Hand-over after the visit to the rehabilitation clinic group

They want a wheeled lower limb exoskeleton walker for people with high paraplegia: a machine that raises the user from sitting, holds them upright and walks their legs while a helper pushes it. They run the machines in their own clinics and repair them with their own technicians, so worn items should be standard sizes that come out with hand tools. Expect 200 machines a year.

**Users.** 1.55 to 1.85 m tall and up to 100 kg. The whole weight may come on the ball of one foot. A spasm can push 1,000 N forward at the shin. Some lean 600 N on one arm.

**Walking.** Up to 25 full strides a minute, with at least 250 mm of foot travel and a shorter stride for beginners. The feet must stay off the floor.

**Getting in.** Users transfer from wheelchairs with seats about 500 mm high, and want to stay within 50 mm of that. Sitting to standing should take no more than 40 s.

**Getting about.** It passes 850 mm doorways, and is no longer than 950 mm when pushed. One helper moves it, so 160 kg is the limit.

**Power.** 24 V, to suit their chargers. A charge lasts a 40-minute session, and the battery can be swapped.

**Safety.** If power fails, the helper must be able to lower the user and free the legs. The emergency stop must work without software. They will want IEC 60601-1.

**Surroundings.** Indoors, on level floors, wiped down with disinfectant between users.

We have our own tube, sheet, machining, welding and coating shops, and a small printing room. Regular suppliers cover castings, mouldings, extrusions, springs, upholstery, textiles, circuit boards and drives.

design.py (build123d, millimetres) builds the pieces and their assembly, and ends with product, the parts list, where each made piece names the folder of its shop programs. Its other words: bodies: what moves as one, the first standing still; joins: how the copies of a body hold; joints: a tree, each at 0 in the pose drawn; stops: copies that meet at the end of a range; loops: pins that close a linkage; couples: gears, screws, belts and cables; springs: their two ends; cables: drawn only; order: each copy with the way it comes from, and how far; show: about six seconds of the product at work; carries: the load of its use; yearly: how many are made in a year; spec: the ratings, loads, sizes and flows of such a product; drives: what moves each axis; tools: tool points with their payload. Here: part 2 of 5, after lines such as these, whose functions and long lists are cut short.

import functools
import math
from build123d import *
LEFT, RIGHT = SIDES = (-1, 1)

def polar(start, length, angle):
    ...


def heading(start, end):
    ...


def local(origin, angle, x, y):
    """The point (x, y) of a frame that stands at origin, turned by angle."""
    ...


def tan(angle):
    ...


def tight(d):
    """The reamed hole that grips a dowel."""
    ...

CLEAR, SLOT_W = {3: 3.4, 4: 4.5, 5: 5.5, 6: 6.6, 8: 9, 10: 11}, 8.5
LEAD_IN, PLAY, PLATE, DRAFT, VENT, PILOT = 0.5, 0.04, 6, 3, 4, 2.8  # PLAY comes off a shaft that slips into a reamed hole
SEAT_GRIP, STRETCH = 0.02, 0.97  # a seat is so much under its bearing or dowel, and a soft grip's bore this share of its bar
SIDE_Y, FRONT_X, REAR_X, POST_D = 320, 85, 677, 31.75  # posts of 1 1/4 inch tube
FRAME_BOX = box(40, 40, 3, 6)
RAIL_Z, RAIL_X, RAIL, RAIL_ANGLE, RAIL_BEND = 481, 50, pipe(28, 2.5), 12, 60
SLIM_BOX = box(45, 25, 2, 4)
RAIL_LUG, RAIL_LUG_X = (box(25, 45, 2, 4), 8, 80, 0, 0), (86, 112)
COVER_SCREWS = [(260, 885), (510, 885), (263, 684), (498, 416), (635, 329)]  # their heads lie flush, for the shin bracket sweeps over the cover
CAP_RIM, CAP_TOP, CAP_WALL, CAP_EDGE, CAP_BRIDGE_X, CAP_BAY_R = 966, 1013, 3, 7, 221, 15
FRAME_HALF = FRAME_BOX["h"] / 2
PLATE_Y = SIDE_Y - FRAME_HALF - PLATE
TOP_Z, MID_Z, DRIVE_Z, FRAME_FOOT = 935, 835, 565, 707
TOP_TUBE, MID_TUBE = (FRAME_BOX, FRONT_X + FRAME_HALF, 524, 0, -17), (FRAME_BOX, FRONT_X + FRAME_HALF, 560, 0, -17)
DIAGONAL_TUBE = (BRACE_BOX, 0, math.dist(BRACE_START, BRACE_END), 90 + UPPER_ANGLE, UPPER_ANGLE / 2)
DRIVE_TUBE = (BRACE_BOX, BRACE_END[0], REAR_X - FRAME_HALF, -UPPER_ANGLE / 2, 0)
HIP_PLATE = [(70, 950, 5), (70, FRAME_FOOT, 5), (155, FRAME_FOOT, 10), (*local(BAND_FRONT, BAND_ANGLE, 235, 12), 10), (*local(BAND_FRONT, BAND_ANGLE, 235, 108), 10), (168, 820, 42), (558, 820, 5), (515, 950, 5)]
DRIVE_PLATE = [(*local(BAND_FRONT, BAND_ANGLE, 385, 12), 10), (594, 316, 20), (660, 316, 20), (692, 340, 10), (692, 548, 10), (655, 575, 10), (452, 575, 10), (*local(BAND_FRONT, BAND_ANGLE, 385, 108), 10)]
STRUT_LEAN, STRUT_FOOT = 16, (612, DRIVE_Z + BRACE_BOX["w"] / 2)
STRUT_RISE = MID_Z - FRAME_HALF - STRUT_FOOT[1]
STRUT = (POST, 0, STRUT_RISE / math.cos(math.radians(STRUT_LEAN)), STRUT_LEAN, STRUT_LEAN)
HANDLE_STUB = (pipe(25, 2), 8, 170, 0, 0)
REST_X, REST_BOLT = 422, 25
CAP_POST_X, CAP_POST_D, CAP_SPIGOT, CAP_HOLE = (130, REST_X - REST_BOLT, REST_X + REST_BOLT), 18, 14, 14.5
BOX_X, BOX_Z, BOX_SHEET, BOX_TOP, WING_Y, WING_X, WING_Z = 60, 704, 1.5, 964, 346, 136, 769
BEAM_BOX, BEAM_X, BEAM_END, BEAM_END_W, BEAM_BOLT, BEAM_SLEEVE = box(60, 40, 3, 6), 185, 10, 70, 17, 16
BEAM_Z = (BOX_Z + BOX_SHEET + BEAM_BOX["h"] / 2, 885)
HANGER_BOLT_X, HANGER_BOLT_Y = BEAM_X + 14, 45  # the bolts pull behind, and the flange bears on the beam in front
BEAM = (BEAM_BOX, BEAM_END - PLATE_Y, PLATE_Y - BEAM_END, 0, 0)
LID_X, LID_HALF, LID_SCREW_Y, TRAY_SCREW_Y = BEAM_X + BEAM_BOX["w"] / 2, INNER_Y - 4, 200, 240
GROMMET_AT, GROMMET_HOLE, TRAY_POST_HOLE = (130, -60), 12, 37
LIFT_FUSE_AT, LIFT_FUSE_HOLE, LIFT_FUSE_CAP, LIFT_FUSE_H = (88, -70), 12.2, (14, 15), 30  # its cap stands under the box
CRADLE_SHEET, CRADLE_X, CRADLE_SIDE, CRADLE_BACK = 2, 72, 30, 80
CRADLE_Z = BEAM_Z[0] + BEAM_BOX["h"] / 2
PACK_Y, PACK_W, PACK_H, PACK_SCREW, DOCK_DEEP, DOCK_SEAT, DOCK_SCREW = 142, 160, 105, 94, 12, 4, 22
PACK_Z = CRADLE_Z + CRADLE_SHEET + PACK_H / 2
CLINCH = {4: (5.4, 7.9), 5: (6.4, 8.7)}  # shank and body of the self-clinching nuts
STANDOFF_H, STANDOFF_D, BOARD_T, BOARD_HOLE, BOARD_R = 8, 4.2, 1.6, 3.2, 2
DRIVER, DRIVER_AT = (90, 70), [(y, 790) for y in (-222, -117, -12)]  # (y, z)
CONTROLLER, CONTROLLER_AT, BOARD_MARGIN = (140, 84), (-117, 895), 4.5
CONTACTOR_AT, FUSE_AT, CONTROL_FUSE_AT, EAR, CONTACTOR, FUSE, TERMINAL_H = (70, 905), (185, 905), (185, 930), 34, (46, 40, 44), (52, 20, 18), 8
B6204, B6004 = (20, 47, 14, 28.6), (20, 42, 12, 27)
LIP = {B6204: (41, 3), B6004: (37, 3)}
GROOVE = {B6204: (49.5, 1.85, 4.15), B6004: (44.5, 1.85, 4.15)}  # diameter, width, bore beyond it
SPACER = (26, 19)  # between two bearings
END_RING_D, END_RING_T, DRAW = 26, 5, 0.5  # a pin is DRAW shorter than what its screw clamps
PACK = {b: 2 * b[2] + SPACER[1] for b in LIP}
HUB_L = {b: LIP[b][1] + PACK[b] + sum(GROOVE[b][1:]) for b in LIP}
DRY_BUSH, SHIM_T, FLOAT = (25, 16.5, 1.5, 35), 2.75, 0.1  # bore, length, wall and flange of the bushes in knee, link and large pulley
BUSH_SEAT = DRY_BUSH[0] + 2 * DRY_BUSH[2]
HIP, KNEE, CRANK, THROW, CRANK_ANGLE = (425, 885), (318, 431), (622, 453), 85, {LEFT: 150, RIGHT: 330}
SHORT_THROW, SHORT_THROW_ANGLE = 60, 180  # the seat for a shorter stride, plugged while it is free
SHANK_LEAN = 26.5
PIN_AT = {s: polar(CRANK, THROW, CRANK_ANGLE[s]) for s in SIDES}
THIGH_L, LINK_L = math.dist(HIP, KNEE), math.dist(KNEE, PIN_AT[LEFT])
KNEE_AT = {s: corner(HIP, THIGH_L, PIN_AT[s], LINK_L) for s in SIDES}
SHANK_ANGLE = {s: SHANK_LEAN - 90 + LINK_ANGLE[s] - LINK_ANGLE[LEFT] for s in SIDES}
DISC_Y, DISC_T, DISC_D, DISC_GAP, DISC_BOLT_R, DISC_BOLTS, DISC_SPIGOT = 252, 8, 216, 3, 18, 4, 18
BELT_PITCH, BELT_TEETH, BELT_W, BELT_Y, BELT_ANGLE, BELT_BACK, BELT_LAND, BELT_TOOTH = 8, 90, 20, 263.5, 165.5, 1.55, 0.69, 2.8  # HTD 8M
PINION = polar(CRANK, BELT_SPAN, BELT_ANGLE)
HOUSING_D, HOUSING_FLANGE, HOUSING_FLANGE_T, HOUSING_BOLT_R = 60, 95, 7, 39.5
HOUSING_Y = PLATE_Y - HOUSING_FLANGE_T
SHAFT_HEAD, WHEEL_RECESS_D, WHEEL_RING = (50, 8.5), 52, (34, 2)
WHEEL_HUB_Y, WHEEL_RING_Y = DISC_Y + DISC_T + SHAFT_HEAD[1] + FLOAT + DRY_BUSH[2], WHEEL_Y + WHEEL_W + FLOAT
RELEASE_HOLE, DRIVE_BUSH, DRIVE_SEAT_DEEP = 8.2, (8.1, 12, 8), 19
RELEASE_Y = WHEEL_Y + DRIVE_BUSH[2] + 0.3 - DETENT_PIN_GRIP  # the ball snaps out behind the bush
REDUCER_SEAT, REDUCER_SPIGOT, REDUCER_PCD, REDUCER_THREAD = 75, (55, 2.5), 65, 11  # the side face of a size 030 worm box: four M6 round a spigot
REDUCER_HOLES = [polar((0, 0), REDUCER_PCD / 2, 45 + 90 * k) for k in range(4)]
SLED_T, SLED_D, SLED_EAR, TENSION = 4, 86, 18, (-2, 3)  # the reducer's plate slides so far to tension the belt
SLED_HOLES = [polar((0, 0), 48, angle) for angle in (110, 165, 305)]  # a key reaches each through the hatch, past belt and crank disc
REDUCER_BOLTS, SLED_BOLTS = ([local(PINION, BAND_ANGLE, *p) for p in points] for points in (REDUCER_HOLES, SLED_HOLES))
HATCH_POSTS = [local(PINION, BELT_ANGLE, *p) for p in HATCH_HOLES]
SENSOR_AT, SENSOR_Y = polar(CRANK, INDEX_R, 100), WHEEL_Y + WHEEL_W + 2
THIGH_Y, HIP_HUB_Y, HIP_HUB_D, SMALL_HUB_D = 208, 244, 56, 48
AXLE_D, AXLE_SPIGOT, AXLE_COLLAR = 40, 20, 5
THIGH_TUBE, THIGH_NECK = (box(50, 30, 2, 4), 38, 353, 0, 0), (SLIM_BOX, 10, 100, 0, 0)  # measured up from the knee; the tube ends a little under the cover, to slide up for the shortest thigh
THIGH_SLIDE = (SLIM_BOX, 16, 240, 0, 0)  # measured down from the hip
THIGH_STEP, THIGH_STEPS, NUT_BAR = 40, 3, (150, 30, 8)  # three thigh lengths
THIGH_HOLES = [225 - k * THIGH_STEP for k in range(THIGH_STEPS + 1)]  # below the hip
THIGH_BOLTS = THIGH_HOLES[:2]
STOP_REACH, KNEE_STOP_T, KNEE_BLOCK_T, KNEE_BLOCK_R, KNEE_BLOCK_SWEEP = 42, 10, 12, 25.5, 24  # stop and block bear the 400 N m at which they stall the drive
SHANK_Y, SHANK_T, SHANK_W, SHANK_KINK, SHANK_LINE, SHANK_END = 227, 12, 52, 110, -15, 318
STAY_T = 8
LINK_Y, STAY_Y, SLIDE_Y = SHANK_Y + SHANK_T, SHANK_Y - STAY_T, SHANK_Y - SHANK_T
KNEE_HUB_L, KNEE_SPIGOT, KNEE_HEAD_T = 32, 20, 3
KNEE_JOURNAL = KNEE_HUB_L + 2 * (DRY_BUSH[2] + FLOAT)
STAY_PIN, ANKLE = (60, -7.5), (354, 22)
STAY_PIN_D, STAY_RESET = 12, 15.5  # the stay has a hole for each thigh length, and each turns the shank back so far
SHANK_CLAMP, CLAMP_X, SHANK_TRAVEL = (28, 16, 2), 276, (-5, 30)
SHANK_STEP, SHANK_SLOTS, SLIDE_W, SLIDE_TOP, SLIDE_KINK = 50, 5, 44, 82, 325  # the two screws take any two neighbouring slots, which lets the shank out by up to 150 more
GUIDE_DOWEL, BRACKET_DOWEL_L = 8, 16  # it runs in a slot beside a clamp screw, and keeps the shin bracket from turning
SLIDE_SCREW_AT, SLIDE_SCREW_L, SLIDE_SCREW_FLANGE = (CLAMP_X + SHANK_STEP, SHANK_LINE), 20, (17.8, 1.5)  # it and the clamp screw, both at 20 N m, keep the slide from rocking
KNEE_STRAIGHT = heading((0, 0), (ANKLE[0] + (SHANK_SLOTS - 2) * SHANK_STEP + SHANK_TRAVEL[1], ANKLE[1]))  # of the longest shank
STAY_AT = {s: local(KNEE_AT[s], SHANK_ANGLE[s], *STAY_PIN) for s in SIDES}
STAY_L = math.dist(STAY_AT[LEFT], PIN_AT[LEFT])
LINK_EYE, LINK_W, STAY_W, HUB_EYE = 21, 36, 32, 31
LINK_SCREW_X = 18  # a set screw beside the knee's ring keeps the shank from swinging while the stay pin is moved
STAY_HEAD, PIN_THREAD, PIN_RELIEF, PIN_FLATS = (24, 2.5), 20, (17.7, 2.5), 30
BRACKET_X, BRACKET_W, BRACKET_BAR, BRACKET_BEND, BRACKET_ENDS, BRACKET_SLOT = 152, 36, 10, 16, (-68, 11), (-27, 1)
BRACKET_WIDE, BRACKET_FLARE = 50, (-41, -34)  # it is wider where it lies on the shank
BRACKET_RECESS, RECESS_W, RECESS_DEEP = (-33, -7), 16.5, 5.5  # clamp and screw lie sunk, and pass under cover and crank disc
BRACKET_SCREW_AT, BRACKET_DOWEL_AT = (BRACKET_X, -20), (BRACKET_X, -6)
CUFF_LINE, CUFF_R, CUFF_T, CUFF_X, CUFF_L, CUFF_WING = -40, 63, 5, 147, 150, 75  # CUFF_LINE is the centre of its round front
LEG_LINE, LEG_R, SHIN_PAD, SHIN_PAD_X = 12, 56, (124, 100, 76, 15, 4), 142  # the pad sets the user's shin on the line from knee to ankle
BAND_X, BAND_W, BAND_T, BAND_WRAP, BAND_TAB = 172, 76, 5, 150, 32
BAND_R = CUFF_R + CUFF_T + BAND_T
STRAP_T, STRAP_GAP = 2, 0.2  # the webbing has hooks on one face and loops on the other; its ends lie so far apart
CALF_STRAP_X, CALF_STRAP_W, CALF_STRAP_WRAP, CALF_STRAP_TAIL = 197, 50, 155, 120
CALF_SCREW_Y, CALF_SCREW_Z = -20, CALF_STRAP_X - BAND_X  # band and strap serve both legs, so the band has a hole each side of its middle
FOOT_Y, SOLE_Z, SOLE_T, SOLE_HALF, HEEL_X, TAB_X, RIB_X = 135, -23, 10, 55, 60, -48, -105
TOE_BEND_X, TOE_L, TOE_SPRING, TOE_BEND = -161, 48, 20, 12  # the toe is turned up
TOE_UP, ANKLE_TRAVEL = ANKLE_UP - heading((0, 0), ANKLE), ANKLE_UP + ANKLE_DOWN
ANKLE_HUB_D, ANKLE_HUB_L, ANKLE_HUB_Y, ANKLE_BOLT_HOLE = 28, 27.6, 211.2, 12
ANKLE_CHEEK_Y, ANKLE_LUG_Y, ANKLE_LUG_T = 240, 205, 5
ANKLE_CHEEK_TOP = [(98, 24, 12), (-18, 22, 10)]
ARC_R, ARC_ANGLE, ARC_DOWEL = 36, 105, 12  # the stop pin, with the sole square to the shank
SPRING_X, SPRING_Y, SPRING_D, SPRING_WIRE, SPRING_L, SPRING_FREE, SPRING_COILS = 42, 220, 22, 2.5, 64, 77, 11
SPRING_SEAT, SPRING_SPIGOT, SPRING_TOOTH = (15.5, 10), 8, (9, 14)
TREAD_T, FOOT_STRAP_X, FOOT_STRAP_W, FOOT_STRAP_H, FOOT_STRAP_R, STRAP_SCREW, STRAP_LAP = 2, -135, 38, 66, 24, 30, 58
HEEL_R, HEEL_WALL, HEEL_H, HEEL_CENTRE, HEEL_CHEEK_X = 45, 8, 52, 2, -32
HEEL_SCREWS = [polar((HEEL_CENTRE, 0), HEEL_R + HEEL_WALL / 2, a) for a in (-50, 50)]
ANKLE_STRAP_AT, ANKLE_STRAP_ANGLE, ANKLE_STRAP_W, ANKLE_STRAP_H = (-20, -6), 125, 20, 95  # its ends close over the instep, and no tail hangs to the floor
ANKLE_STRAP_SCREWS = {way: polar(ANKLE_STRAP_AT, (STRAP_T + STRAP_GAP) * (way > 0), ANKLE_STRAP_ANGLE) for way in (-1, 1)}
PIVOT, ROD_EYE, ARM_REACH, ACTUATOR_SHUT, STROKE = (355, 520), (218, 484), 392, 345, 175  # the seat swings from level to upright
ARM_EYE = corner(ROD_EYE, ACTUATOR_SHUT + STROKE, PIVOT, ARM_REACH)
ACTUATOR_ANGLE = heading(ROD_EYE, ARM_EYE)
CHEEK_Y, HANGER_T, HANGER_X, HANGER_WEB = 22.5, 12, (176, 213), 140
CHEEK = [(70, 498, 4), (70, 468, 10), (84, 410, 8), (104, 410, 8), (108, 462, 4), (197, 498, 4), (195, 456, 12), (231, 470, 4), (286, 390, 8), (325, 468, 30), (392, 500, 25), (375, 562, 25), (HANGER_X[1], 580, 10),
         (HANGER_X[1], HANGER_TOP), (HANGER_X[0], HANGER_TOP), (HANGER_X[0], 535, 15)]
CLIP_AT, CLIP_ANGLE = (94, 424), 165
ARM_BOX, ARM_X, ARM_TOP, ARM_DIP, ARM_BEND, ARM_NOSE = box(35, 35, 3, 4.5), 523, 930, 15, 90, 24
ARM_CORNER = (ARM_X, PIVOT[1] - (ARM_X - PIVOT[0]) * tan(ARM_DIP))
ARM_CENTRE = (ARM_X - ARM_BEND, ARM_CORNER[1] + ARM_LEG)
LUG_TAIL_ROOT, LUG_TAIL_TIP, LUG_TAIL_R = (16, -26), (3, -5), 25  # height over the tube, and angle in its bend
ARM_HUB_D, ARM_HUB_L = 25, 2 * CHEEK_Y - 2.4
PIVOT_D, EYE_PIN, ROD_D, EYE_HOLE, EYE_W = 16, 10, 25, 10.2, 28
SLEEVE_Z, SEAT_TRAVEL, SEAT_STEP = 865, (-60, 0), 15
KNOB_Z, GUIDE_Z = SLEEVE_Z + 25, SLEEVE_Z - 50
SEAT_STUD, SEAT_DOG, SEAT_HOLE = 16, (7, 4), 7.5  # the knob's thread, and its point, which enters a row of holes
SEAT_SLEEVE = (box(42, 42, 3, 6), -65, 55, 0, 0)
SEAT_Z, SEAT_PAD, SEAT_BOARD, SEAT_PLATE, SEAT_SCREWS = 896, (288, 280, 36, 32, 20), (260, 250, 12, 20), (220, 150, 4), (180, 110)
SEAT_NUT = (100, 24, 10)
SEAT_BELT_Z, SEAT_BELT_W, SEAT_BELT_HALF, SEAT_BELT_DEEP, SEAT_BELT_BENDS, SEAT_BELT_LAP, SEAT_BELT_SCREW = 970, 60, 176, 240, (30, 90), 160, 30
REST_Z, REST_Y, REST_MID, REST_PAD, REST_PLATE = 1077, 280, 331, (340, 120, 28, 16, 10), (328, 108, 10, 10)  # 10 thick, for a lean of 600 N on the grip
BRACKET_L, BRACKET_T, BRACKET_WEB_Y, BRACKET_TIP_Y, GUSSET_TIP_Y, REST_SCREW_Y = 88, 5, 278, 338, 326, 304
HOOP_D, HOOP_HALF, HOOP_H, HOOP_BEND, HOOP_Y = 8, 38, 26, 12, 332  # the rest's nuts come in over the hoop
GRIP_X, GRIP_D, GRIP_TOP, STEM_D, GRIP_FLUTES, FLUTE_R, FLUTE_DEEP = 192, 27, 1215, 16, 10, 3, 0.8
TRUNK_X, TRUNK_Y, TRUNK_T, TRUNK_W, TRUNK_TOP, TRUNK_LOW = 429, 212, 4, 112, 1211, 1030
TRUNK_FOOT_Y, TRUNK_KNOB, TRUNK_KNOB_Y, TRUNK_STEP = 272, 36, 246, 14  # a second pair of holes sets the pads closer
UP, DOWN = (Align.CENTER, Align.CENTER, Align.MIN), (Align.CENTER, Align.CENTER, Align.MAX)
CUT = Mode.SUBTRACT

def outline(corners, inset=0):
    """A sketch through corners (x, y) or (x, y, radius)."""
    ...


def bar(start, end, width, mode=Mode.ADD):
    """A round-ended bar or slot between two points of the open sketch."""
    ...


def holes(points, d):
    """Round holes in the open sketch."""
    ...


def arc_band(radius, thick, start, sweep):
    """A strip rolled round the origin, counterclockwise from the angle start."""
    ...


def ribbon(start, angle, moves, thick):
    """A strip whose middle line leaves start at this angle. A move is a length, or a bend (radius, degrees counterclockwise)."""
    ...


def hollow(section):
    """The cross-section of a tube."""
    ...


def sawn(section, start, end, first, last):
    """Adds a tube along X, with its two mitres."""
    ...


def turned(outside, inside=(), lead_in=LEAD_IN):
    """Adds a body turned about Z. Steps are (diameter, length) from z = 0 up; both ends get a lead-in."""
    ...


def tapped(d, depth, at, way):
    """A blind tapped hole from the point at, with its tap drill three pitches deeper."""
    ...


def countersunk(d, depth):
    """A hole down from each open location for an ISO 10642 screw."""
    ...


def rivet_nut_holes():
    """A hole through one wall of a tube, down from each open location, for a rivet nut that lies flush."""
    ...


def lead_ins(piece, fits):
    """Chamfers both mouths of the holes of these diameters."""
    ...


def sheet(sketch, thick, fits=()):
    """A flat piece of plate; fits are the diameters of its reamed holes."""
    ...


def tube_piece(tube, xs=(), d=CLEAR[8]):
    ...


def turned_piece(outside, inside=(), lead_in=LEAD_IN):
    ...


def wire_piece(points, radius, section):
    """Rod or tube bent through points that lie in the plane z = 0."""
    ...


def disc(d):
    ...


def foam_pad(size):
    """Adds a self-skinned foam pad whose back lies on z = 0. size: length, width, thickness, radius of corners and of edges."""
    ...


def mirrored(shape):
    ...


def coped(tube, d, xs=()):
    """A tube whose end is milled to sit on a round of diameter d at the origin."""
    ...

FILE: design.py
def make_mid_tube():
    with BuildPart() as tube:
        sawn(*MID_TUBE)
        with Locations(Plane.XZ * Pos(STRUT_FOOT[0] - STRUT_RISE * tan(STRUT_LEAN), 0)):
            Cylinder(VENT / 2, FRAME_BOX["w"], align=UP, mode=CUT)  # vents the strut while it is welded
    return tube.part


def make_diagonal_tube():
    return tube_piece(DIAGONAL_TUBE, [DIAGONAL_TUBE[2] / 2], VENT)


def make_drive_tube():
    return tube_piece(DRIVE_TUBE)


def make_strut():
    return tube_piece(STRUT)


def make_handle_stub():
    with BuildPart() as stub:
        sawn(*HANDLE_STUB)
        Cylinder(POST_D / 2, 100, rotation=(90, STRUT_LEAN, 0), mode=CUT)
    return stub.part


def make_cap_post():
    """Its spigot reaches through the cap, so that the screw draws steel on steel."""
    long = CAP_TOP - TOP_Z - FRAME_HALF
    with BuildPart() as post:
        turned([(CAP_POST_D, long - CAP_WALL), (CAP_SPIGOT, CAP_WALL)])
        tapped(8, 18, (0, 0, long), (0, 0, -1))
    return post.part


BEAM_BOLTS = [(BEAM_X + way * BEAM_BOLT, z) for z in BEAM_Z for way in (-1, 1)]


def make_hip_plate():
    with BuildSketch() as flat:
        add(outline(HIP_PLATE))
        holes([HIP], AXLE_SPIGOT)
        holes(BEAM_BOLTS, CLEAR[8])
        holes(COVER_SCREWS[:3], CLEAR[6])
    return sheet(flat.sketch, PLATE, [AXLE_SPIGOT])


HOUSING_BOLTS = [polar(CRANK, HOUSING_BOLT_R, 45 + 90 * k) for k in range(4)]


def make_drive_plate():
    with BuildSketch() as flat:
        add(outline(DRIVE_PLATE))
        holes([CRANK], HOUSING_D + 0.3)
        holes(HOUSING_BOLTS, CLEAR[6])
        holes(COVER_SCREWS[3:], CLEAR[6])
        holes([SENSOR_AT], 12.4)
        holes(HATCH_POSTS, 5)
        for point, width in [(PINION, 24), *[(p, 12) for p in REDUCER_BOLTS], *[(p, CLEAR[6]) for p in SLED_BOLTS]]:  # shaft, screw heads and clamp screws slide with the reducer
            bar(*[polar(point, move, BELT_ANGLE) for move in TENSION], width, CUT)
    return sheet(flat.sketch, PLATE)


# ======== Cross beams and grey box. A beam's x runs along the product's y, its y forward.
def beam(lower):
    with BuildPart() as tube:
        sawn(*BEAM)
        with Locations(*[Plane.XZ * Pos(s * LID_SCREW_Y, 0, BEAM_BOX["w"] / 2) for s in SIDES]):
            rivet_nut_holes()
        if lower:
            with Locations(*[(s * HANGER_BOLT_Y, BEAM_X - HANGER_BOLT_X) for s in SIDES]):
                Hole(BEAM_SLEEVE / 2 + 0.1)
            with Locations(*[Pos(s * TRAY_SCREW_Y, 0, -BEAM_BOX["h"] / 2) * Rot(X=180) for s in SIDES]):
                rivet_nut_holes()
    return tube.part


def make_lower_beam():
    return beam(True)


def make_upper_beam():
    return beam(False)


def make_beam_sleeve():
    """Keeps the hanger bolts from crushing the beam."""
    return turned_piece([(BEAM_SLEEVE, BEAM_BOX["h"])], [(CLEAR[8], BEAM_BOX["h"])])


def make_beam_end():
    """Joins both beams, so that its bolts stand far apart against the seat's moment."""
    with BuildSketch() as flat:
        with Locations((BEAM_X, sum(BEAM_Z) / 2)):
            RectangleRounded(BEAM_END_W, BEAM_Z[1] - BEAM_Z[0] + BEAM_BOX["h"], 3)
        holes(BEAM_BOLTS, 8)
    return sheet(flat.sketch, BEAM_END)


def fold(at, along, out, up, long, thick, radius, angle=90):
    """Adds the round of a bend. at: the middle of the edge where the flat's underside ends; it turns from out toward up."""
    plane = Plane(Vector(at) + Vector(up) * (radius + thick), x_dir=Vector(up) * -1, z_dir=Vector(out).cross(Vector(up)))
    extrude(plane * arc_band(radius, thick, 0, angle), amount=long / 2, dir=along, both=True)


def board_holes(size):
    return [(a * (size[0] / 2 - BOARD_MARGIN), b * (size[1] / 2 - BOARD_MARGIN)) for a in (-1, 1) for b in (-1, 1)]


STANDOFFS = [(y + a, z + b) for size, (y, z) in [(DRIVER, p) for p in DRIVER_AT] + [(CONTROLLER, CONTROLLER_AT)] for a, b in board_holes(size)]
STANDOFFS += [(y + way * EAR, z) for y, z in (CONTACTOR_AT, FUSE_AT, CONTROL_FUSE_AT) for way in (-1, 1)]


def make_box_tray():
    """Floor, front and two wings of the grey box."""
    bend, waist, front_y, relief = 2 * BOX_SHEET, PLATE_Y - 1, SIDE_Y - 0.5, 3
    x0, y0, z0 = BOX_X + bend, WING_Y - bend, BOX_Z + bend
    half_floor = [(x0, y0 - relief), (x0 + relief, y0 - relief), (x0 + relief, y0), (WING_X, y0), (WING_X, waist, 3), (LID_X - 1, waist, 5)]
    half_front = [(y0 - relief, z0), (y0 - relief, WING_Z, 3), (front_y, WING_Z, 2), (front_y, BOX_TOP, 3)]
    with BuildPart() as tray:
        with BuildSketch(Plane.XY.offset(BOX_Z)):
            add(outline(half_floor + [(x, -y, *r) for x, y, *r in half_floor[::-1]]))
            holes([(FRONT_X, s * SIDE_Y) for s in SIDES], TRAY_POST_HOLE)
            holes([(HANGER_BOLT_X, s * HANGER_BOLT_Y) for s in SIDES], CLEAR[8])
            holes([(BEAM_X, s * TRAY_SCREW_Y) for s in SIDES], CLEAR[5])
            holes([GROMMET_AT], GROMMET_HOLE)
            holes([LIFT_FUSE_AT], LIFT_FUSE_HOLE)
        extrude(amount=BOX_SHEET)
        fold((x0, 0, BOX_Z), (0, 1, 0), (-1, 0, 0), (0, 0, 1), 2 * (y0 - relief), BOX_SHEET, BOX_SHEET)
        with BuildSketch(Plane.YZ.offset(BOX_X)):
            add(outline(half_front + [(-y, z, *r) for y, z, *r in half_front[::-1]]))
            holes(STANDOFFS, STANDOFF_D)
        extrude(amount=BOX_SHEET)
        wing = outline([(x0 + relief, z0), (WING_X, z0), (WING_X, z0 + 2), (x0 + relief, WING_Z, 2)])
        for s in SIDES:
            fold(((x0 + relief + WING_X) / 2, s * y0, BOX_Z), (1, 0, 0), (0, s, 0), (0, 0, 1), WING_X - x0 - relief, BOX_SHEET, BOX_SHEET)
            extrude(Plane.XZ.offset(-s * WING_Y) * wing, amount=BOX_SHEET, dir=(0, -s, 0))
    return tray.part


LID_SCREWS = [(s * LID_SCREW_Y, z) for z in BEAM_Z for s in SIDES]
PACK_SCREWS = [(PACK_Y + way * PACK_SCREW, PACK_Z) for way in (-1, 1)]


def make_box_lid():
    with BuildSketch() as flat:
        with Locations((0, (BOX_Z + BOX_TOP) / 2)):
            RectangleRounded(2 * LID_HALF, BOX_TOP - BOX_Z, 4)
        with Locations((PACK_Y, PACK_Z)):
            RectangleRounded(PACK_W + 2, PACK_H + 2, 3, mode=CUT)
        holes(LID_SCREWS, CLEAR[5])
        holes(PACK_SCREWS, CLINCH[5][0])
        with Locations((DRIVER_AT[1][0], PACK_Z)):
            with GridLocations(16, 1, 15, 1):
                SlotOverall(70, 5, rotation=90, mode=CUT)  # vents behind the motor drivers
    return sheet(flat.sketch, BOX_SHEET)


def make_battery_cradle():
    bend, half, long = 2 * CRADLE_SHEET, PACK_W / 2 + 0.5 + CRADLE_SHEET, LID_X - 2 - CRADLE_X
    side_from, back_half = bend + 8, 45
    with BuildPart() as cradle:
        extrude(outline([(bend, bend - half), (long, bend - half), (long, half - bend), (bend, half - bend)]), amount=CRADLE_SHEET, dir=(0, 0, 1))
        fold((bend, 0, 0), (0, 1, 0), (-1, 0, 0), (0, 0, 1), 2 * (half - bend), CRADLE_SHEET, CRADLE_SHEET)
        with BuildSketch(Plane.YZ):
            add(outline([(bend - half, bend), (half - bend, bend), (half - bend, CRADLE_SIDE, 5), (back_half, CRADLE_BACK, 5), (-back_half, CRADLE_BACK, 5), (bend - half, CRADLE_SIDE, 5)]))
            holes([(way * DOCK_SCREW, PACK_Z - CRADLE_Z) for way in (-1, 1)], CLINCH[4][0])
        extrude(amount=CRADLE_SHEET)
        for s in SIDES:
            fold(((side_from + long) / 2, s * (half - bend), 0), (1, 0, 0), (0, s, 0), (0, 0, 1), long - side_from, CRADLE_SHEET, CRADLE_SHEET)
            extrude(Plane.XZ.offset(-s * half) * outline([(side_from, bend), (long, bend), (long, CRADLE_SIDE, 8), (side_from, CRADLE_SIDE, 3)]), amount=CRADLE_SHEET, dir=(0, -s, 0))
    return cradle.part


def bare_board(size):
    with BuildSketch() as flat:
        RectangleRounded(*size, BOARD_R)
        holes(board_holes(size), BOARD_HOLE)
    return sheet(flat.sketch, BOARD_T)


def make_driver_board():
    return bare_board(DRIVER)


def make_controller_board():
    return bare_board(CONTROLLER)


# ======== Crank drive
def seat(bearing):
    """The bore for two bearings: lip, N7 seat, circlip groove, mouth."""
    groove, width, mouth = GROOVE[bearing]
    bore = bearing[1] - SEAT_GRIP
    return [LIP[bearing], (bore, PACK[bearing]), (groove, width), (bore, mouth)]


def make_bearing_housing():
    with BuildPart() as housing:
        turned([(HOUSING_FLANGE, HOUSING_FLANGE_T), (HOUSING_D, HUB_L[B6204] - HOUSING_FLANGE_T)], seat(B6204))
        with PolarLocations(HOUSING_BOLT_R, 4, 45):
            Hole(6 / 2, HOUSING_FLANGE_T)
    return housing.part


def keyway(key, at, radius):
    """The round-ended seat of a parallel key, on the +x side of a shaft along Z."""
    with BuildSketch(mode=Mode.PRIVATE) as shape:
        SlotOverall(key[1], key[0], rotation=90)
    extrude(Plane.YZ.offset(radius - key[2]) * Pos(0, at) * shape.sketch, amount=key[0], dir=(1, 0, 0), mode=CUT)


CRANKSHAFT = [(DISC_SPIGOT - PLAY, DISC_T - DRAW), SHAFT_HEAD, (DRY_BUSH[0] - PLAY, WHEEL_RING_Y - DISC_Y - DISC_T - SHAFT_HEAD[1]), (B6204[0], HOUSING_Y + LIP[B6204][1] - WHEEL_RING_Y + PACK[B6204] - DRAW)]
DISC_HOLES = [polar((0, 0), DISC_BOLT_R, 360 * (k + 0.5) / DISC_BOLTS) for k in range(DISC_BOLTS)]
STRIDE_HOLES = [(THROW, 0), polar((0, 0), SHORT_THROW, SHORT_THROW_ANGLE)]


def make_crankshaft():
    """The disc is screwed to its head."""
    with BuildPart() as shaft:
        turned(CRANKSHAFT)
        tapped(8, 17, (0, 0, sum(length for _, length in CRANKSHAFT)), (0, 0, -1))
        with Locations(*DISC_HOLES):
            Hole(6 / 2)
    return shaft.part


def make_pulley_ring():
    """Keeps the large pulley on its journal, and bears on the bearing's inner ring."""
    long = HOUSING_Y + LIP[B6204][1] - WHEEL_RING_Y
    return turned_piece([WHEEL_RING, (SPACER[0], long - WHEEL_RING[1])], [(20.2, long)], 0.3)


def make_large_spacer():
    return turned_piece([SPACER], [(20.2, SPACER[1])], 0.3)


def make_end_ring():
    with BuildPart() as ring:
        turned([(END_RING_D, END_RING_T)])
        with Locations((0, 0, END_RING_T)):
            countersunk(8, END_RING_T)
    return ring.part


def make_crank_disc():
    """z = 0 is the face toward the leg, from which nothing stands out but the pin; x points at the pin."""
    with BuildPart() as crank:
        Cylinder(DISC_D / 2, DISC_T, align=UP)
        Hole(DISC_SPIGOT / 2)
        lead_ins(crank, [DISC_SPIGOT])
        with Locations(*STRIDE_HOLES):
            Hole(PIN_THREAD / 2)
        with Locations(*[Pos(p) * Rot(X=180) for p in DISC_HOLES]):
            countersunk(6, DISC_T)
    return crank.part


def make_reducer_plate():
    """Centres the reducer by its spigot, and slides on the drive plate."""
    with BuildSketch() as flat:
        Circle(SLED_D / 2)
        for point in SLED_HOLES:
            bar((0, 0), point, SLED_EAR)
        holes([(0, 0)], REDUCER_SPIGOT[0] + 0.2)
        holes(REDUCER_HOLES, CLEAR[6])
        holes(SLED_HOLES, 6)
    return sheet(flat.sketch, SLED_T)


def headed_pin(steps):
    """A pin that is drawn tight by one M8 screw in its small end."""
    long = sum(length for _, length in steps)
    with BuildPart() as pin:
        turned(steps)
        tapped(8, min(17, long - 8), (0, 0, long), (0, 0, -1))
    return pin.part


HIP_BEARINGS_Y = HIP_HUB_Y - LIP[B6004][1]  # their outer face
PIN_HEAD_T = DISC_Y - SHIM_T - KNEE_JOURNAL - RELEASE_Y
CRANK_PIN = [(DRY_BUSH[3], PIN_HEAD_T), (DRY_BUSH[0] - PLAY, KNEE_JOURNAL), PIN_RELIEF, (PIN_THREAD, SHIM_T + DISC_T - DRAW - PIN_RELIEF[1])]


def make_crank_pin():
    """A hollow shoulder bolt: it is screwed through the link's hub into either seat of the disc, and guides the release pin.
    In either seat it is fitted with medium-strength thread lock and tightened to 100 N m, with its washer on bare steel."""
    with BuildPart() as pin:
        turned(CRANK_PIN, [(RELEASE_HOLE, sum(length for _, length in CRANK_PIN))])
        with GridLocations(1, PIN_FLATS + 10, 1, 2):
            Box(DRY_BUSH[3], 10, PIN_HEAD_T, align=UP, mode=CUT)
    return pin.part


# ======== Leg
AXLE = [(AXLE_SPIGOT - PLAY, PLATE - DRAW), (AXLE_D, PLATE_Y - HIP_BEARINGS_Y - AXLE_COLLAR), (SPACER[0], AXLE_COLLAR), (B6004[0], PACK[B6004] - DRAW)]


def make_hip_axle():
    with BuildPart() as axle:
        turned(AXLE)
        tapped(12, 26, (0, 0, 0), (0, 0, 1))
        tapped(8, 17, (0, 0, sum(length for _, length in AXLE)), (0, 0, -1))
    return axle.part


def make_hip_hub():
    return turned_piece([(HIP_HUB_D, HUB_L[B6004])], seat(B6004))


def make_knee_hub():
    """The foot stands 70 to one side of the knee, and link and stay pull against each other 19 apart: in both hubs two wide dry bushes bear that moment."""
    return turned_piece([(SMALL_HUB_D, KNEE_HUB_L)], [(BUSH_SEAT, KNEE_HUB_L)])


def make_thigh_neck():
    return coped(THIGH_NECK, SMALL_HUB_D)


def make_thigh_tube():
    """Only the wall toward the user has holes, and the outside stays plain."""
    with BuildPart() as tube:
        sawn(*THIGH_TUBE)
        with Locations(*[(THIGH_L - x, 0) for x in THIGH_BOLTS]):
            Cylinder(CLEAR[8] / 2, THIGH_TUBE[0]["h"], align=UP, mode=CUT)
    return tube.part


def make_thigh_slide():
    with BuildPart() as tube:
        add(coped(THIGH_SLIDE, HIP_HUB_D))
        with Locations(*[(x, 0) for x in THIGH_HOLES]):
            Cylinder(CLEAR[8] / 2, SLIM_BOX["h"], align=UP, mode=CUT)
    return tube.part


def make_thigh_nut_bar():
    """Welded into the slide; the two screws clamp both walls against it."""
    with BuildSketch() as flat:
        with Locations((THIGH_SLIDE[2] - NUT_BAR[0] / 2, 0)):
            RectangleRounded(*NUT_BAR[:2], 2)
        holes([(x, 0) for x in THIGH_HOLES], 8)
    return sheet(flat.sketch, NUT_BAR[2])

def make_knee_stop():
    """Its flank meets the block on the shank when the knee is straight. With the stay in a hole that is wrong for the thigh, the two stall the drive there."""
    with BuildSketch() as flat:
        add(outline([(0, 0), (STOP_REACH, 0, 1), (STOP_REACH - 2, -12, 6), (0, -SMALL_HUB_D / 2)]))
        Circle(SMALL_HUB_D / 2, mode=CUT)
    return sheet(flat.sketch, KNEE_STOP_T)


def make_knee_block():
    return sheet(arc_band(KNEE_BLOCK_R, STOP_REACH - KNEE_BLOCK_R, KNEE_STRAIGHT, KNEE_BLOCK_SWEEP), KNEE_BLOCK_T)


def make_knee_pin():
    return headed_pin([(DRY_BUSH[3], KNEE_HEAD_T), (DRY_BUSH[0] - PLAY, KNEE_JOURNAL), (KNEE_SPIGOT - PLAY, SHIM_T + SHANK_T + PLATE - DRAW)])


def make_thrust_washer():
    """A ground thrust washer: the pin's shoulder seats on it, and the outer bush's flange runs on it."""
    return turned_piece([(DRY_BUSH[3], SHIM_T)], [(KNEE_SPIGOT, SHIM_T)], 0.3)


def make_stay_pin():
    return headed_pin([STAY_HEAD, (STAY_PIN_D - PLAY, SHANK_T + STAY_T - DRAW)])


def make_shank():
    with BuildSketch() as flat:
        bar((0, 0), (SHANK_KINK, SHANK_LINE), SHANK_W)
        bar((SHANK_KINK, SHANK_LINE), (SHANK_END, SHANK_LINE), SHANK_W)
        holes([(0, 0)], KNEE_SPIGOT)
        holes([STAY_PIN], STAY_PIN_D)
        holes([BRACKET_DOWEL_AT], tight(GUIDE_DOWEL))
        holes([BRACKET_SCREW_AT, SLIDE_SCREW_AT], 8)
        holes([(CLAMP_X, SHANK_LINE)], CLEAR[8])
    return sheet(flat.sketch, SHANK_T, [KNEE_SPIGOT, STAY_PIN_D, tight(GUIDE_DOWEL)])


def link(long, eye, wide, thick, pins, d, screws=()):
    """pins are the centres of its reamed holes, the first at the origin, and screws those of its M5 threads."""
    with BuildSketch() as flat:
        bar((0, 0), (long, 0), wide)
        Circle(eye)
        with Locations((long, 0)):
            Circle(HUB_EYE)
        fillet(flat.vertices().filter_by(lambda v: abs(abs(v.Y) - wide / 2) < 0.01 and v.X > 1), 20)
        holes(pins, d)
        holes([(long, 0)], SMALL_HUB_D + 0.2)
        if screws:
            holes(screws, 5)
    return sheet(flat.sketch, thick, [d])


def make_knee_link():
    return link(LINK_L, LINK_EYE, LINK_W, PLATE, [(0, 0)], KNEE_SPIGOT, [(LINK_SCREW_X, 0)])


def make_link_stay():
    eye = STAY_AT[LEFT]
    pins = [local(KNEE_AT[LEFT], SHANK_ANGLE[LEFT] + k * STAY_RESET, *STAY_PIN) for k in range(THIGH_STEPS)]
    return link(STAY_L, STAY_W / 2, STAY_W, STAY_T, [polar((0, 0), math.dist(eye, pin), heading(eye, pin) - heading(eye, PIN_AT[LEFT])) for pin in pins], STAY_PIN_D)


def on_foot(x, z):
    """A point of the foot, toe up against its stop, in the shank's frame."""
    return local(ANKLE, 90 - TOE_UP, x, z)


ARC_DOWEL_AT = polar(ANKLE, ARC_R, 90 + ARC_ANGLE)
SPRING_TOP = SOLE_Z + SPRING_L


def make_shank_slide():
    tooth, tip = SPRING_TOOTH[0] / 2, SPRING_TOP - SPRING_TOOTH[1]
    horn = [(0, 0), (24, 6, 6), (24, SPRING_TOP, 3), (SPRING_X - tooth, SPRING_TOP), (SPRING_X - tooth, tip, 2), (SPRING_X + tooth, tip, 2), (SPRING_X + tooth, SPRING_TOP),
            (SPRING_X + 14, SPRING_TOP, 3), (SPRING_X + 14, SPRING_TOP + 17, 12), (-55, SPRING_TOP + 17)]  # seats and centres the ankle spring
    with BuildSketch() as flat:
        bar((SLIDE_TOP + SLIDE_W / 2, SHANK_LINE), (SLIDE_KINK, SHANK_LINE), SLIDE_W)
        bar((SLIDE_KINK, SHANK_LINE), ANKLE, SLIDE_W - 2)
        add(outline([(*on_foot(x, z), *r) for x, z, *r in horn]))
        with Locations(*[(SLIDE_SCREW_AT[0] - sum(SHANK_TRAVEL) / 2 - k * SHANK_STEP, SHANK_LINE) for k in range(SHANK_SLOTS)]):
            SlotOverall(8 + SHANK_TRAVEL[1] - SHANK_TRAVEL[0], SLOT_W, mode=CUT)
        holes([ANKLE], ANKLE_HUB_D + 0.2)
        holes([ARC_DOWEL_AT], tight(ARC_DOWEL))
    return sheet(flat.sketch, SHANK_T, [tight(ARC_DOWEL)])


def make_shank_clamp():
    """Lies under the screw that locks the shank's length, and under the one that locks the shin bracket."""
    with BuildSketch() as flat:
        SlotOverall(*SHANK_CLAMP[:2])
        holes([(0, 0)], SLOT_W)
    return sheet(flat.sketch, SHANK_CLAMP[2])


def make_ankle_hub():
    return turned_piece([(ANKLE_HUB_D, ANKLE_HUB_L)], [(14, ANKLE_HUB_L)])


# Bracket, band, cuff and calf strap: z along the shin, x rearward from the centre of the cuff's front, y outward
CUFF_SIDE = LEG_LINE - CUFF_LINE


BRACKET_FACE = Plane.XZ.offset(FOOT_Y - LINK_Y - BRACKET_BAR)


def bracket_blank():
    """Lies on the outside of the shank, and turns in round its front edge to the band."""
    front, rear, narrow, wide = (x - CUFF_LINE for x in (*BRACKET_ENDS, *BRACKET_FLARE))
    middle, bend = LINK_Y - FOOT_Y + BRACKET_BAR / 2, BRACKET_BEND + BRACKET_BAR / 2
    foot = math.sqrt(BAND_R**2 - (front + BRACKET_BAR)**2)
    half = [(narrow, BRACKET_W / 2), (wide, BRACKET_WIDE / 2, 6), (rear, BRACKET_WIDE / 2, 4)]
    with BuildPart() as blank:
        extrude(ribbon((rear, middle), 180, [rear - front - BRACKET_BAR / 2 - bend, (bend, 90), middle - bend - foot], BRACKET_BAR), amount=BRACKET_W / 2, both=True)
        extrude(BRACKET_FACE * outline(half + [(x, -z, *r) for x, z, *r in half[::-1]]), amount=BRACKET_BAR, dir=(0, -1, 0))
    return blank.part


def make_shin_bracket():
    with BuildPart() as bracket:
        add(bracket_blank())
        for ends, wide, deep in ((BRACKET_RECESS, RECESS_W, RECESS_DEEP), (BRACKET_SLOT, SLOT_W, BRACKET_BAR)):
            with BuildSketch(BRACKET_FACE):
                bar(*[(x - CUFF_LINE, 0) for x in ends], wide)
            extrude(amount=deep, mode=CUT)
    return bracket.part


def make_shin_band():
    """The pad bears on it and the calf strap runs round it, so that steel takes the drive both ways."""
    middle = BAND_R - BAND_T / 2
    with BuildPart() as band:
        extrude(ribbon((BAND_TAB, middle), 180, [BAND_TAB, (middle, BAND_WRAP)], BAND_T), amount=BAND_W / 2, both=True)
        with Locations(*[Plane.XZ.offset(-middle) * Pos(CALF_SCREW_Y - CUFF_LINE, z) for z in (-CALF_SCREW_Z, CALF_SCREW_Z)]):
            Cylinder(5 / 2, 2 * BAND_T, mode=CUT)
    return band.part


def make_shin_cuff():
    """A liner of coated fabric, whose two wings open to the rear."""
    middle = CUFF_R + CUFF_T / 2
    wing = polar((CUFF_SIDE, 0), middle, 90 - CUFF_WING)
    with BuildPart() as cuff:
        extrude(ribbon(wing, 180 - CUFF_WING, [(middle, CUFF_WING), CUFF_SIDE, (middle, 180), CUFF_SIDE, (middle, CUFF_WING)], CUFF_T), amount=CUFF_L / 2, both=True)
    return cuff.part


def make_shin_pad():
    """x runs along the shin and z rearward from the inside of the cuff's front."""
    with BuildPart() as pad:
        foam_pad(SHIN_PAD)
        with Locations(Plane.YZ * Pos(0, CUFF_R)):
            Cylinder(CUFF_R, 2 * SHIN_PAD[0], mode=Mode.INTERSECT)
        with Locations(Plane.YZ * Pos(0, CUFF_R + CUFF_SIDE)):
            Cylinder(LEG_R, 2 * SHIN_PAD[0], mode=CUT)
    return pad.part


def make_calf_strap():
    """Hook-and-loop webbing round band and calf, with its free end open."""
    middle, behind = BAND_R + STRAP_T / 2, CALF_STRAP_WRAP
    with BuildPart() as strap:
        extrude(ribbon(polar((CUFF_SIDE, 0), middle, 90 - behind), 180 - behind, [(middle, behind), CUFF_SIDE, (middle, 180), CUFF_SIDE + CALF_STRAP_TAIL], STRAP_T), amount=CALF_STRAP_W / 2, both=True)
        with Locations(Plane.XZ.offset(-middle) * Pos(CALF_SCREW_Y - CUFF_LINE, 0)):
            Cylinder(CLEAR[5] / 2, 2 * STRAP_T, mode=CUT)
    return strap.part


@functools.cache
def make_right_footplate():
    """It bears the whole user on the ball of one foot, step after step."""
    edge, low = ANKLE_CHEEK_Y - FOOT_Y, SOLE_Z - SOLE_T
    with BuildPart() as plate:
        with BuildSketch(Plane.XY.offset(low)):
            add(outline([(TOE_BEND_X, -SOLE_HALF), (HEEL_X, -SOLE_HALF, 40), (HEEL_X, edge), (TAB_X, edge), (RIB_X - 4, ANKLE_LUG_Y - FOOT_Y + ANKLE_LUG_T + 4, 10), (RIB_X - 8, SOLE_HALF, 4), (TOE_BEND_X, SOLE_HALF)]))
            holes([(SPRING_X, SPRING_Y - FOOT_Y)], SPRING_SPIGOT + 0.2)
            holes([(FOOT_STRAP_X, way * STRAP_SCREW) for way in (-1, 1)], 4)
            holes(HEEL_SCREWS, CLEAR[4])
        extrude(amount=SOLE_T)
        fold((TOE_BEND_X, 0, low), (0, 1, 0), (-1, 0, 0), (0, 0, 1), 2 * SOLE_HALF, SOLE_T, TOE_BEND, TOE_SPRING)
        root = polar((TOE_BEND_X, SOLE_Z + TOE_BEND), SOLE_T + TOE_BEND, -90 - TOE_SPRING)
        with BuildSketch(Plane((root[0], 0, root[1]), x_dir=(-1, 0, tan(TOE_SPRING)), z_dir=(tan(TOE_SPRING), 0, 1))):
            add(outline([(0, -SOLE_HALF), (TOE_L, -SOLE_HALF, TOE_L - 1), (TOE_L, SOLE_HALF, TOE_L - 1), (0, SOLE_HALF)]))
        extrude(amount=SOLE_T)
    return plate.part


def make_left_footplate():
    return mirrored(make_right_footplate())


def make_ankle_cheek():
    """Welded to the sole's outer edge; with the lug it forks the shank."""
    top = [(*local((0, 0), TOE_UP - SHANK_LEAN, x, z), r) for x, z, r in ANKLE_CHEEK_TOP]
    low = SOLE_Z - SOLE_T
    with BuildSketch() as flat:
        add(outline([(TAB_X, low), (top[0][0] - 4, low, 10), *top, (TAB_X, SOLE_Z + 10, 5)]))
        holes([(0, 0)], ANKLE_BOLT_HOLE)
    return sheet(flat.sketch, ANKLE_LUG_T, [ANKLE_BOLT_HOLE])


def make_ankle_lug():
    """It runs forward as a rib that dies away on the sole. The ends of its slot are the ankle's stops, and a key reaches the slide's screw past its front edge."""
    with BuildSketch() as flat:
        add(outline([(RIB_X, SOLE_Z), (24, SOLE_Z), (22, 50, 14), (-22, 50, 16), (TAB_X + 2, -4, 25), (RIB_X, SOLE_Z + 3)]))
        holes([(0, 0)], ANKLE_BOLT_HOLE)
        SlotArc(Edge.make_circle(ARC_R, start_angle=ARC_ANGLE + TOE_UP - ANKLE_TRAVEL, end_angle=ARC_ANGLE + TOE_UP), ARC_DOWEL + 0.3, mode=CUT)
    return sheet(flat.sketch, ANKLE_LUG_T, [ANKLE_BOLT_HOLE])


def make_spring_seat():
    """Centres the ankle spring; plug-welded from below."""
    return turned_piece([SPRING_SEAT, (SPRING_SPIGOT, SOLE_T - 3)])


def make_tread():
    """Its tongue lies between the cheeks of the heel cup."""
    half = [(TOE_BEND_X + 1, SOLE_HALF - 3, 4), (HEEL_CHEEK_X - 2, SOLE_HALF - 3, 2), (HEEL_CHEEK_X - 2, HEEL_R - 2, 2), (HEEL_CENTRE + HEEL_R - 2, HEEL_R - 2, HEEL_R - 3)]
    return sheet(outline(half + [(x, -y, r) for x, y, r in half[::-1]]), TREAD_T)


def make_heel_cup():
    """Takes the heel of a shoe 90 wide; its cheeks carry the ankle strap."""
    middle, cheek = HEEL_R + HEEL_WALL / 2, HEEL_CENTRE - HEEL_CHEEK_X
    with BuildPart() as cup:
        extrude(ribbon((HEEL_CHEEK_X, -middle), 0, [cheek, (middle, 180), cheek], HEEL_WALL), amount=HEEL_H, dir=(0, 0, 1))
        fillet(cup.edges().filter_by(Axis.Y).group_by(Axis.Z)[-1], 20)
        rim = cup.faces().filter_by(lambda f: f.normal_at().Z > 0.1 or f.normal_at().X < -0.999 and f.geom_type == GeomType.PLANE)
        fillet(rim.edges().filter_by(lambda e: e.geom_type == GeomType.CIRCLE or abs((e % 0.5).Y) < 0.5), 3)
        with Locations(*HEEL_SCREWS):
            Cylinder(PILOT / 2, 12, align=UP, mode=CUT)
        with Locations(*[Plane.XZ.offset(-way * middle) * Pos(x, z - SOLE_Z) for way, (x, z) in ANKLE_STRAP_SCREWS.items()]):
            Cylinder(PILOT / 2, HEEL_WALL, mode=CUT)
    return cup.part


STRAP_LOOP = SOLE_HALF + 3.5  # half the width of the loop, to the middle of the webbing


def make_foot_strap():
    """Hook-and-loop webbing that is screwed under the sole; its ends open, and close on each other over any shoe. x across the foot, y up from the underside of the sole."""
    top, under, r = SOLE_T + FOOT_STRAP_H + STRAP_T / 2, -STRAP_T / 2, 1.5 * STRAP_T
    end, side = STRAP_LAP / 2 + STRAP_LOOP - FOOT_STRAP_R, top - under - FOOT_STRAP_R - r
    moves = [end, (FOOT_STRAP_R, 90), side, (r, 90), 2 * (STRAP_LOOP - r), (r, 90), side + STRAP_T + STRAP_GAP, (FOOT_STRAP_R, 90), end]
    with BuildPart() as strap:
        extrude(ribbon((STRAP_LAP / 2, top), 180, moves, STRAP_T), amount=FOOT_STRAP_W / 2, both=True)
        with Locations(*[Plane.XZ * Pos(way * STRAP_SCREW, 0) for way in (-1, 1)]):
            Cylinder(CLEAR[4] / 2, 4 * STRAP_T, mode=CUT)
    return strap.part


def make_ankle_strap():
    """One of two ends of hook-and-loop webbing that hold the heel down in its cup. x across the foot, y up from its screw."""
    side = HEEL_R + HEEL_WALL + STRAP_T / 2
    with BuildPart() as strap:
        moves = [ANKLE_STRAP_W / 2 + ANKLE_STRAP_H - FOOT_STRAP_R, (FOOT_STRAP_R, 90), STRAP_LAP / 2 + side - FOOT_STRAP_R]
        extrude(ribbon((side, -ANKLE_STRAP_W / 2), 90, moves, STRAP_T), amount=ANKLE_STRAP_W / 2, both=True)
        with Locations(Plane.YZ.offset(side)):
            Cylinder(CLEAR[4] / 2, 2 * STRAP_T, mode=CUT)
    return strap.part


def make_ankle_spring():
    return turned_piece([(SPRING_D, SPRING_L)], [(SPRING_D - 2 * SPRING_WIRE, SPRING_L)], 0)


# ======== Seat lift
def make_lift_cheek():
    with BuildSketch() as flat:
        add(outline(CHEEK))
        holes([PIVOT], PIVOT_D)
        holes([ROD_EYE], EYE_PIN)
        holes([(x, RAIL_Z) for x in RAIL_LUG_X], CLEAR[8])
        holes([CLIP_AT], CLEAR[5])
    return sheet(flat.sketch, PLATE, [PIVOT_D, EYE_PIN])


def make_hanger_flange():
    with BuildSketch() as flat:
        RectangleRounded(BEAM_BOX["w"], 2 * HANGER_BOLT_Y + 28, 8)
        holes([(HANGER_BOLT_X - BEAM_X, s * HANGER_BOLT_Y) for s in SIDES], CLEAR[8])
    return sheet(flat.sketch, HANGER_T)


def make_hanger_web():
    """Two of them close the cheeks to a box, which leads the seat's moment into the beam."""
    with BuildSketch() as flat:
        Rectangle(2 * CHEEK_Y, HANGER_WEB, align=(Align.CENTER, Align.MAX))
    return sheet(flat.sketch, PLATE)


ARM_PATH = [polar(PIVOT, -ARM_NOSE, -ARM_DIP), ARM_CORNER, (ARM_X, ARM_TOP)]
ARM_SLOT = [GUIDE_Z + move for move in SEAT_TRAVEL]


def make_seat_arm():
    with BuildPart() as arm:
        add(wire_piece(ARM_PATH, ARM_BEND, hollow(ARM_BOX)))
        with Locations(PIVOT):
            Cylinder(ARM_HUB_D / 2, 2 * ARM_BOX["h"], mode=CUT)
        with BuildSketch(Plane.YZ.offset(ARM_X)):
            bar(*[(z, 0) for z in ARM_SLOT], CLEAR[6])
            with Locations(*[(KNOB_Z + move, 0) for move in range(SEAT_TRAVEL[0], SEAT_TRAVEL[1] + 1, SEAT_STEP)]):
                Circle(SEAT_HOLE / 2)
        extrude(amount=ARM_BOX["w"], mode=CUT)
    return arm.part


def make_arm_hub():
    return turned_piece([(ARM_HUB_D - 0.1, ARM_HUB_L)], [(18, ARM_HUB_L)])


def make_arm_lug():
    """Reaches over the actuator's gearbox and down into the slot of its rear eye. Its tail dies away along the arm, and spares the tube's wall."""
    radius = ARM_BEND + ARM_BOX["w"] / 2
    root, tip = (polar(ARM_CENTRE, radius + high, angle) for high, angle in (LUG_TAIL_ROOT, LUG_TAIL_TIP))
    hook = [(*local(ARM_EYE, ACTUATOR_ANGLE, x, y), r) for x, y, r in ((-255, 32, 30), (-11, 32, 14), (-11, -11, 10), (34, -11, 16), (34, 78, 40))]
    with BuildSketch() as flat:
        add(outline([ARM_CENTRE, polar(ARM_CENTRE, radius + 6, -88), *hook, (*root, LUG_TAIL_R), tip]))
        with Locations(ARM_CENTRE):
            Circle(radius, mode=CUT)
        holes([ARM_EYE], EYE_PIN)
    return sheet(flat.sketch, PLATE, [EYE_PIN])


ROD_SPACER = CHEEK_Y - ROD_D / 2 - 0.3


def make_rod_spacer():
    return turned_piece([(18, ROD_SPACER)], [(EYE_HOLE, ROD_SPACER)], 0.3)


SEAT_THREADS = [(KNOB_Z, 10), (GUIDE_Z, 6)]


def make_seat_sleeve():
    with BuildPart() as sleeve:
        sawn(*SEAT_SLEEVE)
        for z, d in SEAT_THREADS:
            with Locations((z - SLEEVE_Z, 0)):
                Cylinder(CLEAR[d] / 2, SEAT_SLEEVE[0]["h"], align=UP, mode=CUT)
    return sleeve.part


def make_seat_nut():
    with BuildSketch() as flat:
        with Locations(((KNOB_Z + GUIDE_Z) / 2 - SLEEVE_Z, 0)):
            RectangleRounded(*SEAT_NUT[:2], 4)
        for z, d in SEAT_THREADS:
            holes([(z - SLEEVE_Z, 0)], d)
    return sheet(flat.sketch, SEAT_NUT[2])


BELT_HOLES = [(SEAT_BELT_Z - SEAT_Z, s * SEAT_BELT_SCREW) for s in SIDES]


def make_seat_plate():
    with BuildPart() as plate:
        with BuildSketch():
            RectangleRounded(*SEAT_PLATE[:2], 14)
            holes(BELT_HOLES, 5)
        extrude(amount=-SEAT_PLATE[2])
        with GridLocations(*SEAT_SCREWS, 2, 2):
            CounterSinkHole(CLEAR[4] / 2, 4.1, SEAT_PLATE[2], 90)
    return plate.part


def make_seat_board():
    with BuildSketch() as flat:
        RectangleRounded(*SEAT_BOARD[:2], SEAT_BOARD[3])
        with GridLocations(*SEAT_SCREWS, 2, 2):
            Circle(PILOT / 2, mode=CUT)
        holes(BELT_HOLES, CLEAR[6])  # room for the tips of the belt's screws
    return sheet(flat.sketch, SEAT_BOARD[2])


def upholstery(size, board):
    """Adds a pad with a pocket for the board or plate that it is bonded to."""
    foam_pad(size)
    with BuildSketch(mode=Mode.PRIVATE) as pocket:
        RectangleRounded(board[0] + 1.5, board[1] + 1.5, board[3])
    extrude(pocket.sketch, amount=board[2], taper=2, mode=CUT)


def make_seat_pad():
    with BuildPart() as pad:
        upholstery(SEAT_PAD, SEAT_BOARD)
    return pad.part


def make_seat_belt():
    """Hook-and-loop webbing that runs behind the seat plate and closes over the lap: it keeps the pelvis on the seat through the lift, and at the pad in walking. x rearward from the plate's back."""
    back, front = SEAT_BELT_BENDS
    end, side = SEAT_BELT_LAP / 2 + SEAT_BELT_HALF - front, SEAT_BELT_DEEP - back - front
    moves = [end, (front, 90), side, (back, 90), 2 * (SEAT_BELT_HALF - back), (back, 90), side + STRAP_T + STRAP_GAP, (front, 90), end]
    with BuildPart() as belt:
        extrude(ribbon((STRAP_T / 2 - SEAT_BELT_DEEP, SEAT_BELT_LAP / 2), -90, moves, STRAP_T), amount=SEAT_BELT_W / 2, both=True)
        with Locations(*[Plane.YZ * Pos(s * SEAT_BELT_SCREW, 0) for s in SIDES]):
            Cylinder(CLEAR[5] / 2, 4 * STRAP_T, mode=CUT)
    return belt.part


# ======== Forearm rests and trunk support. x along the product, y outward.
def make_rest_bracket():
    web, high, bend = BRACKET_WEB_Y, REST_Z - CAP_TOP, BRACKET_T
    with BuildPart() as bracket:
        with BuildSketch(Plane.YZ):
            add(outline([(BRACKET_TIP_Y, 0), (BRACKET_TIP_Y, high), (web, high, bend + BRACKET_T), (web, 0, bend + BRACKET_T)]))
            add(outline([(BRACKET_TIP_Y, BRACKET_T), (BRACKET_TIP_Y, high - BRACKET_T), (web + BRACKET_T, high - BRACKET_T, bend), (web + BRACKET_T, BRACKET_T, bend)]), mode=CUT)
        extrude(amount=BRACKET_L / 2, both=True)
        for way in (-1, 1):
            with Locations((way * REST_BOLT, SIDE_Y, high)):
                CounterBoreHole(CLEAR[8] / 2, 7, 2 * BRACKET_T)  # the upper flange lets bolt and key through
            with Locations((way * REST_BOLT, REST_SCREW_Y, high)):
                Hole(CLEAR[6] / 2, BRACKET_T)
    return bracket.part


def make_bracket_gusset():
    """Closes an end of the channel, so that a lean on the grip doesn't open it."""
    web, high = BRACKET_WEB_Y + BRACKET_T, REST_Z - CAP_TOP - BRACKET_T
    return sheet(outline([(GUSSET_TIP_Y, BRACKET_T), (GUSSET_TIP_Y, high), (web, high, BRACKET_T + 1), (web, BRACKET_T, BRACKET_T + 1)]), BRACKET_T)


HOOP_PATH = [(-HOOP_HALF, 0), (-HOOP_HALF, HOOP_H), (HOOP_HALF, HOOP_H), (HOOP_HALF, 0)]


def make_belt_hoop():
    return wire_piece(HOOP_PATH, HOOP_BEND, disc(HOOP_D))


@functools.cache
def make_right_rest_plate():
    with BuildPart() as plate:
        with BuildSketch():
            RectangleRounded(*REST_PLATE[:2], REST_PLATE[3])
            holes([(GRIP_X - REST_MID, 0)], CLEAR[8])
            holes([(TRUNK_X + way * TRUNK_KNOB - REST_MID, TRUNK_KNOB_Y - REST_Y) for way in (-1, 1)], 6)
        extrude(amount=REST_PLATE[2])
        with Locations(*[(REST_X + way * REST_BOLT - REST_MID, REST_SCREW_Y - REST_Y, REST_PLATE[2]) for way in (-1, 1)]):
            countersunk(6, REST_PLATE[2])
    return plate.part
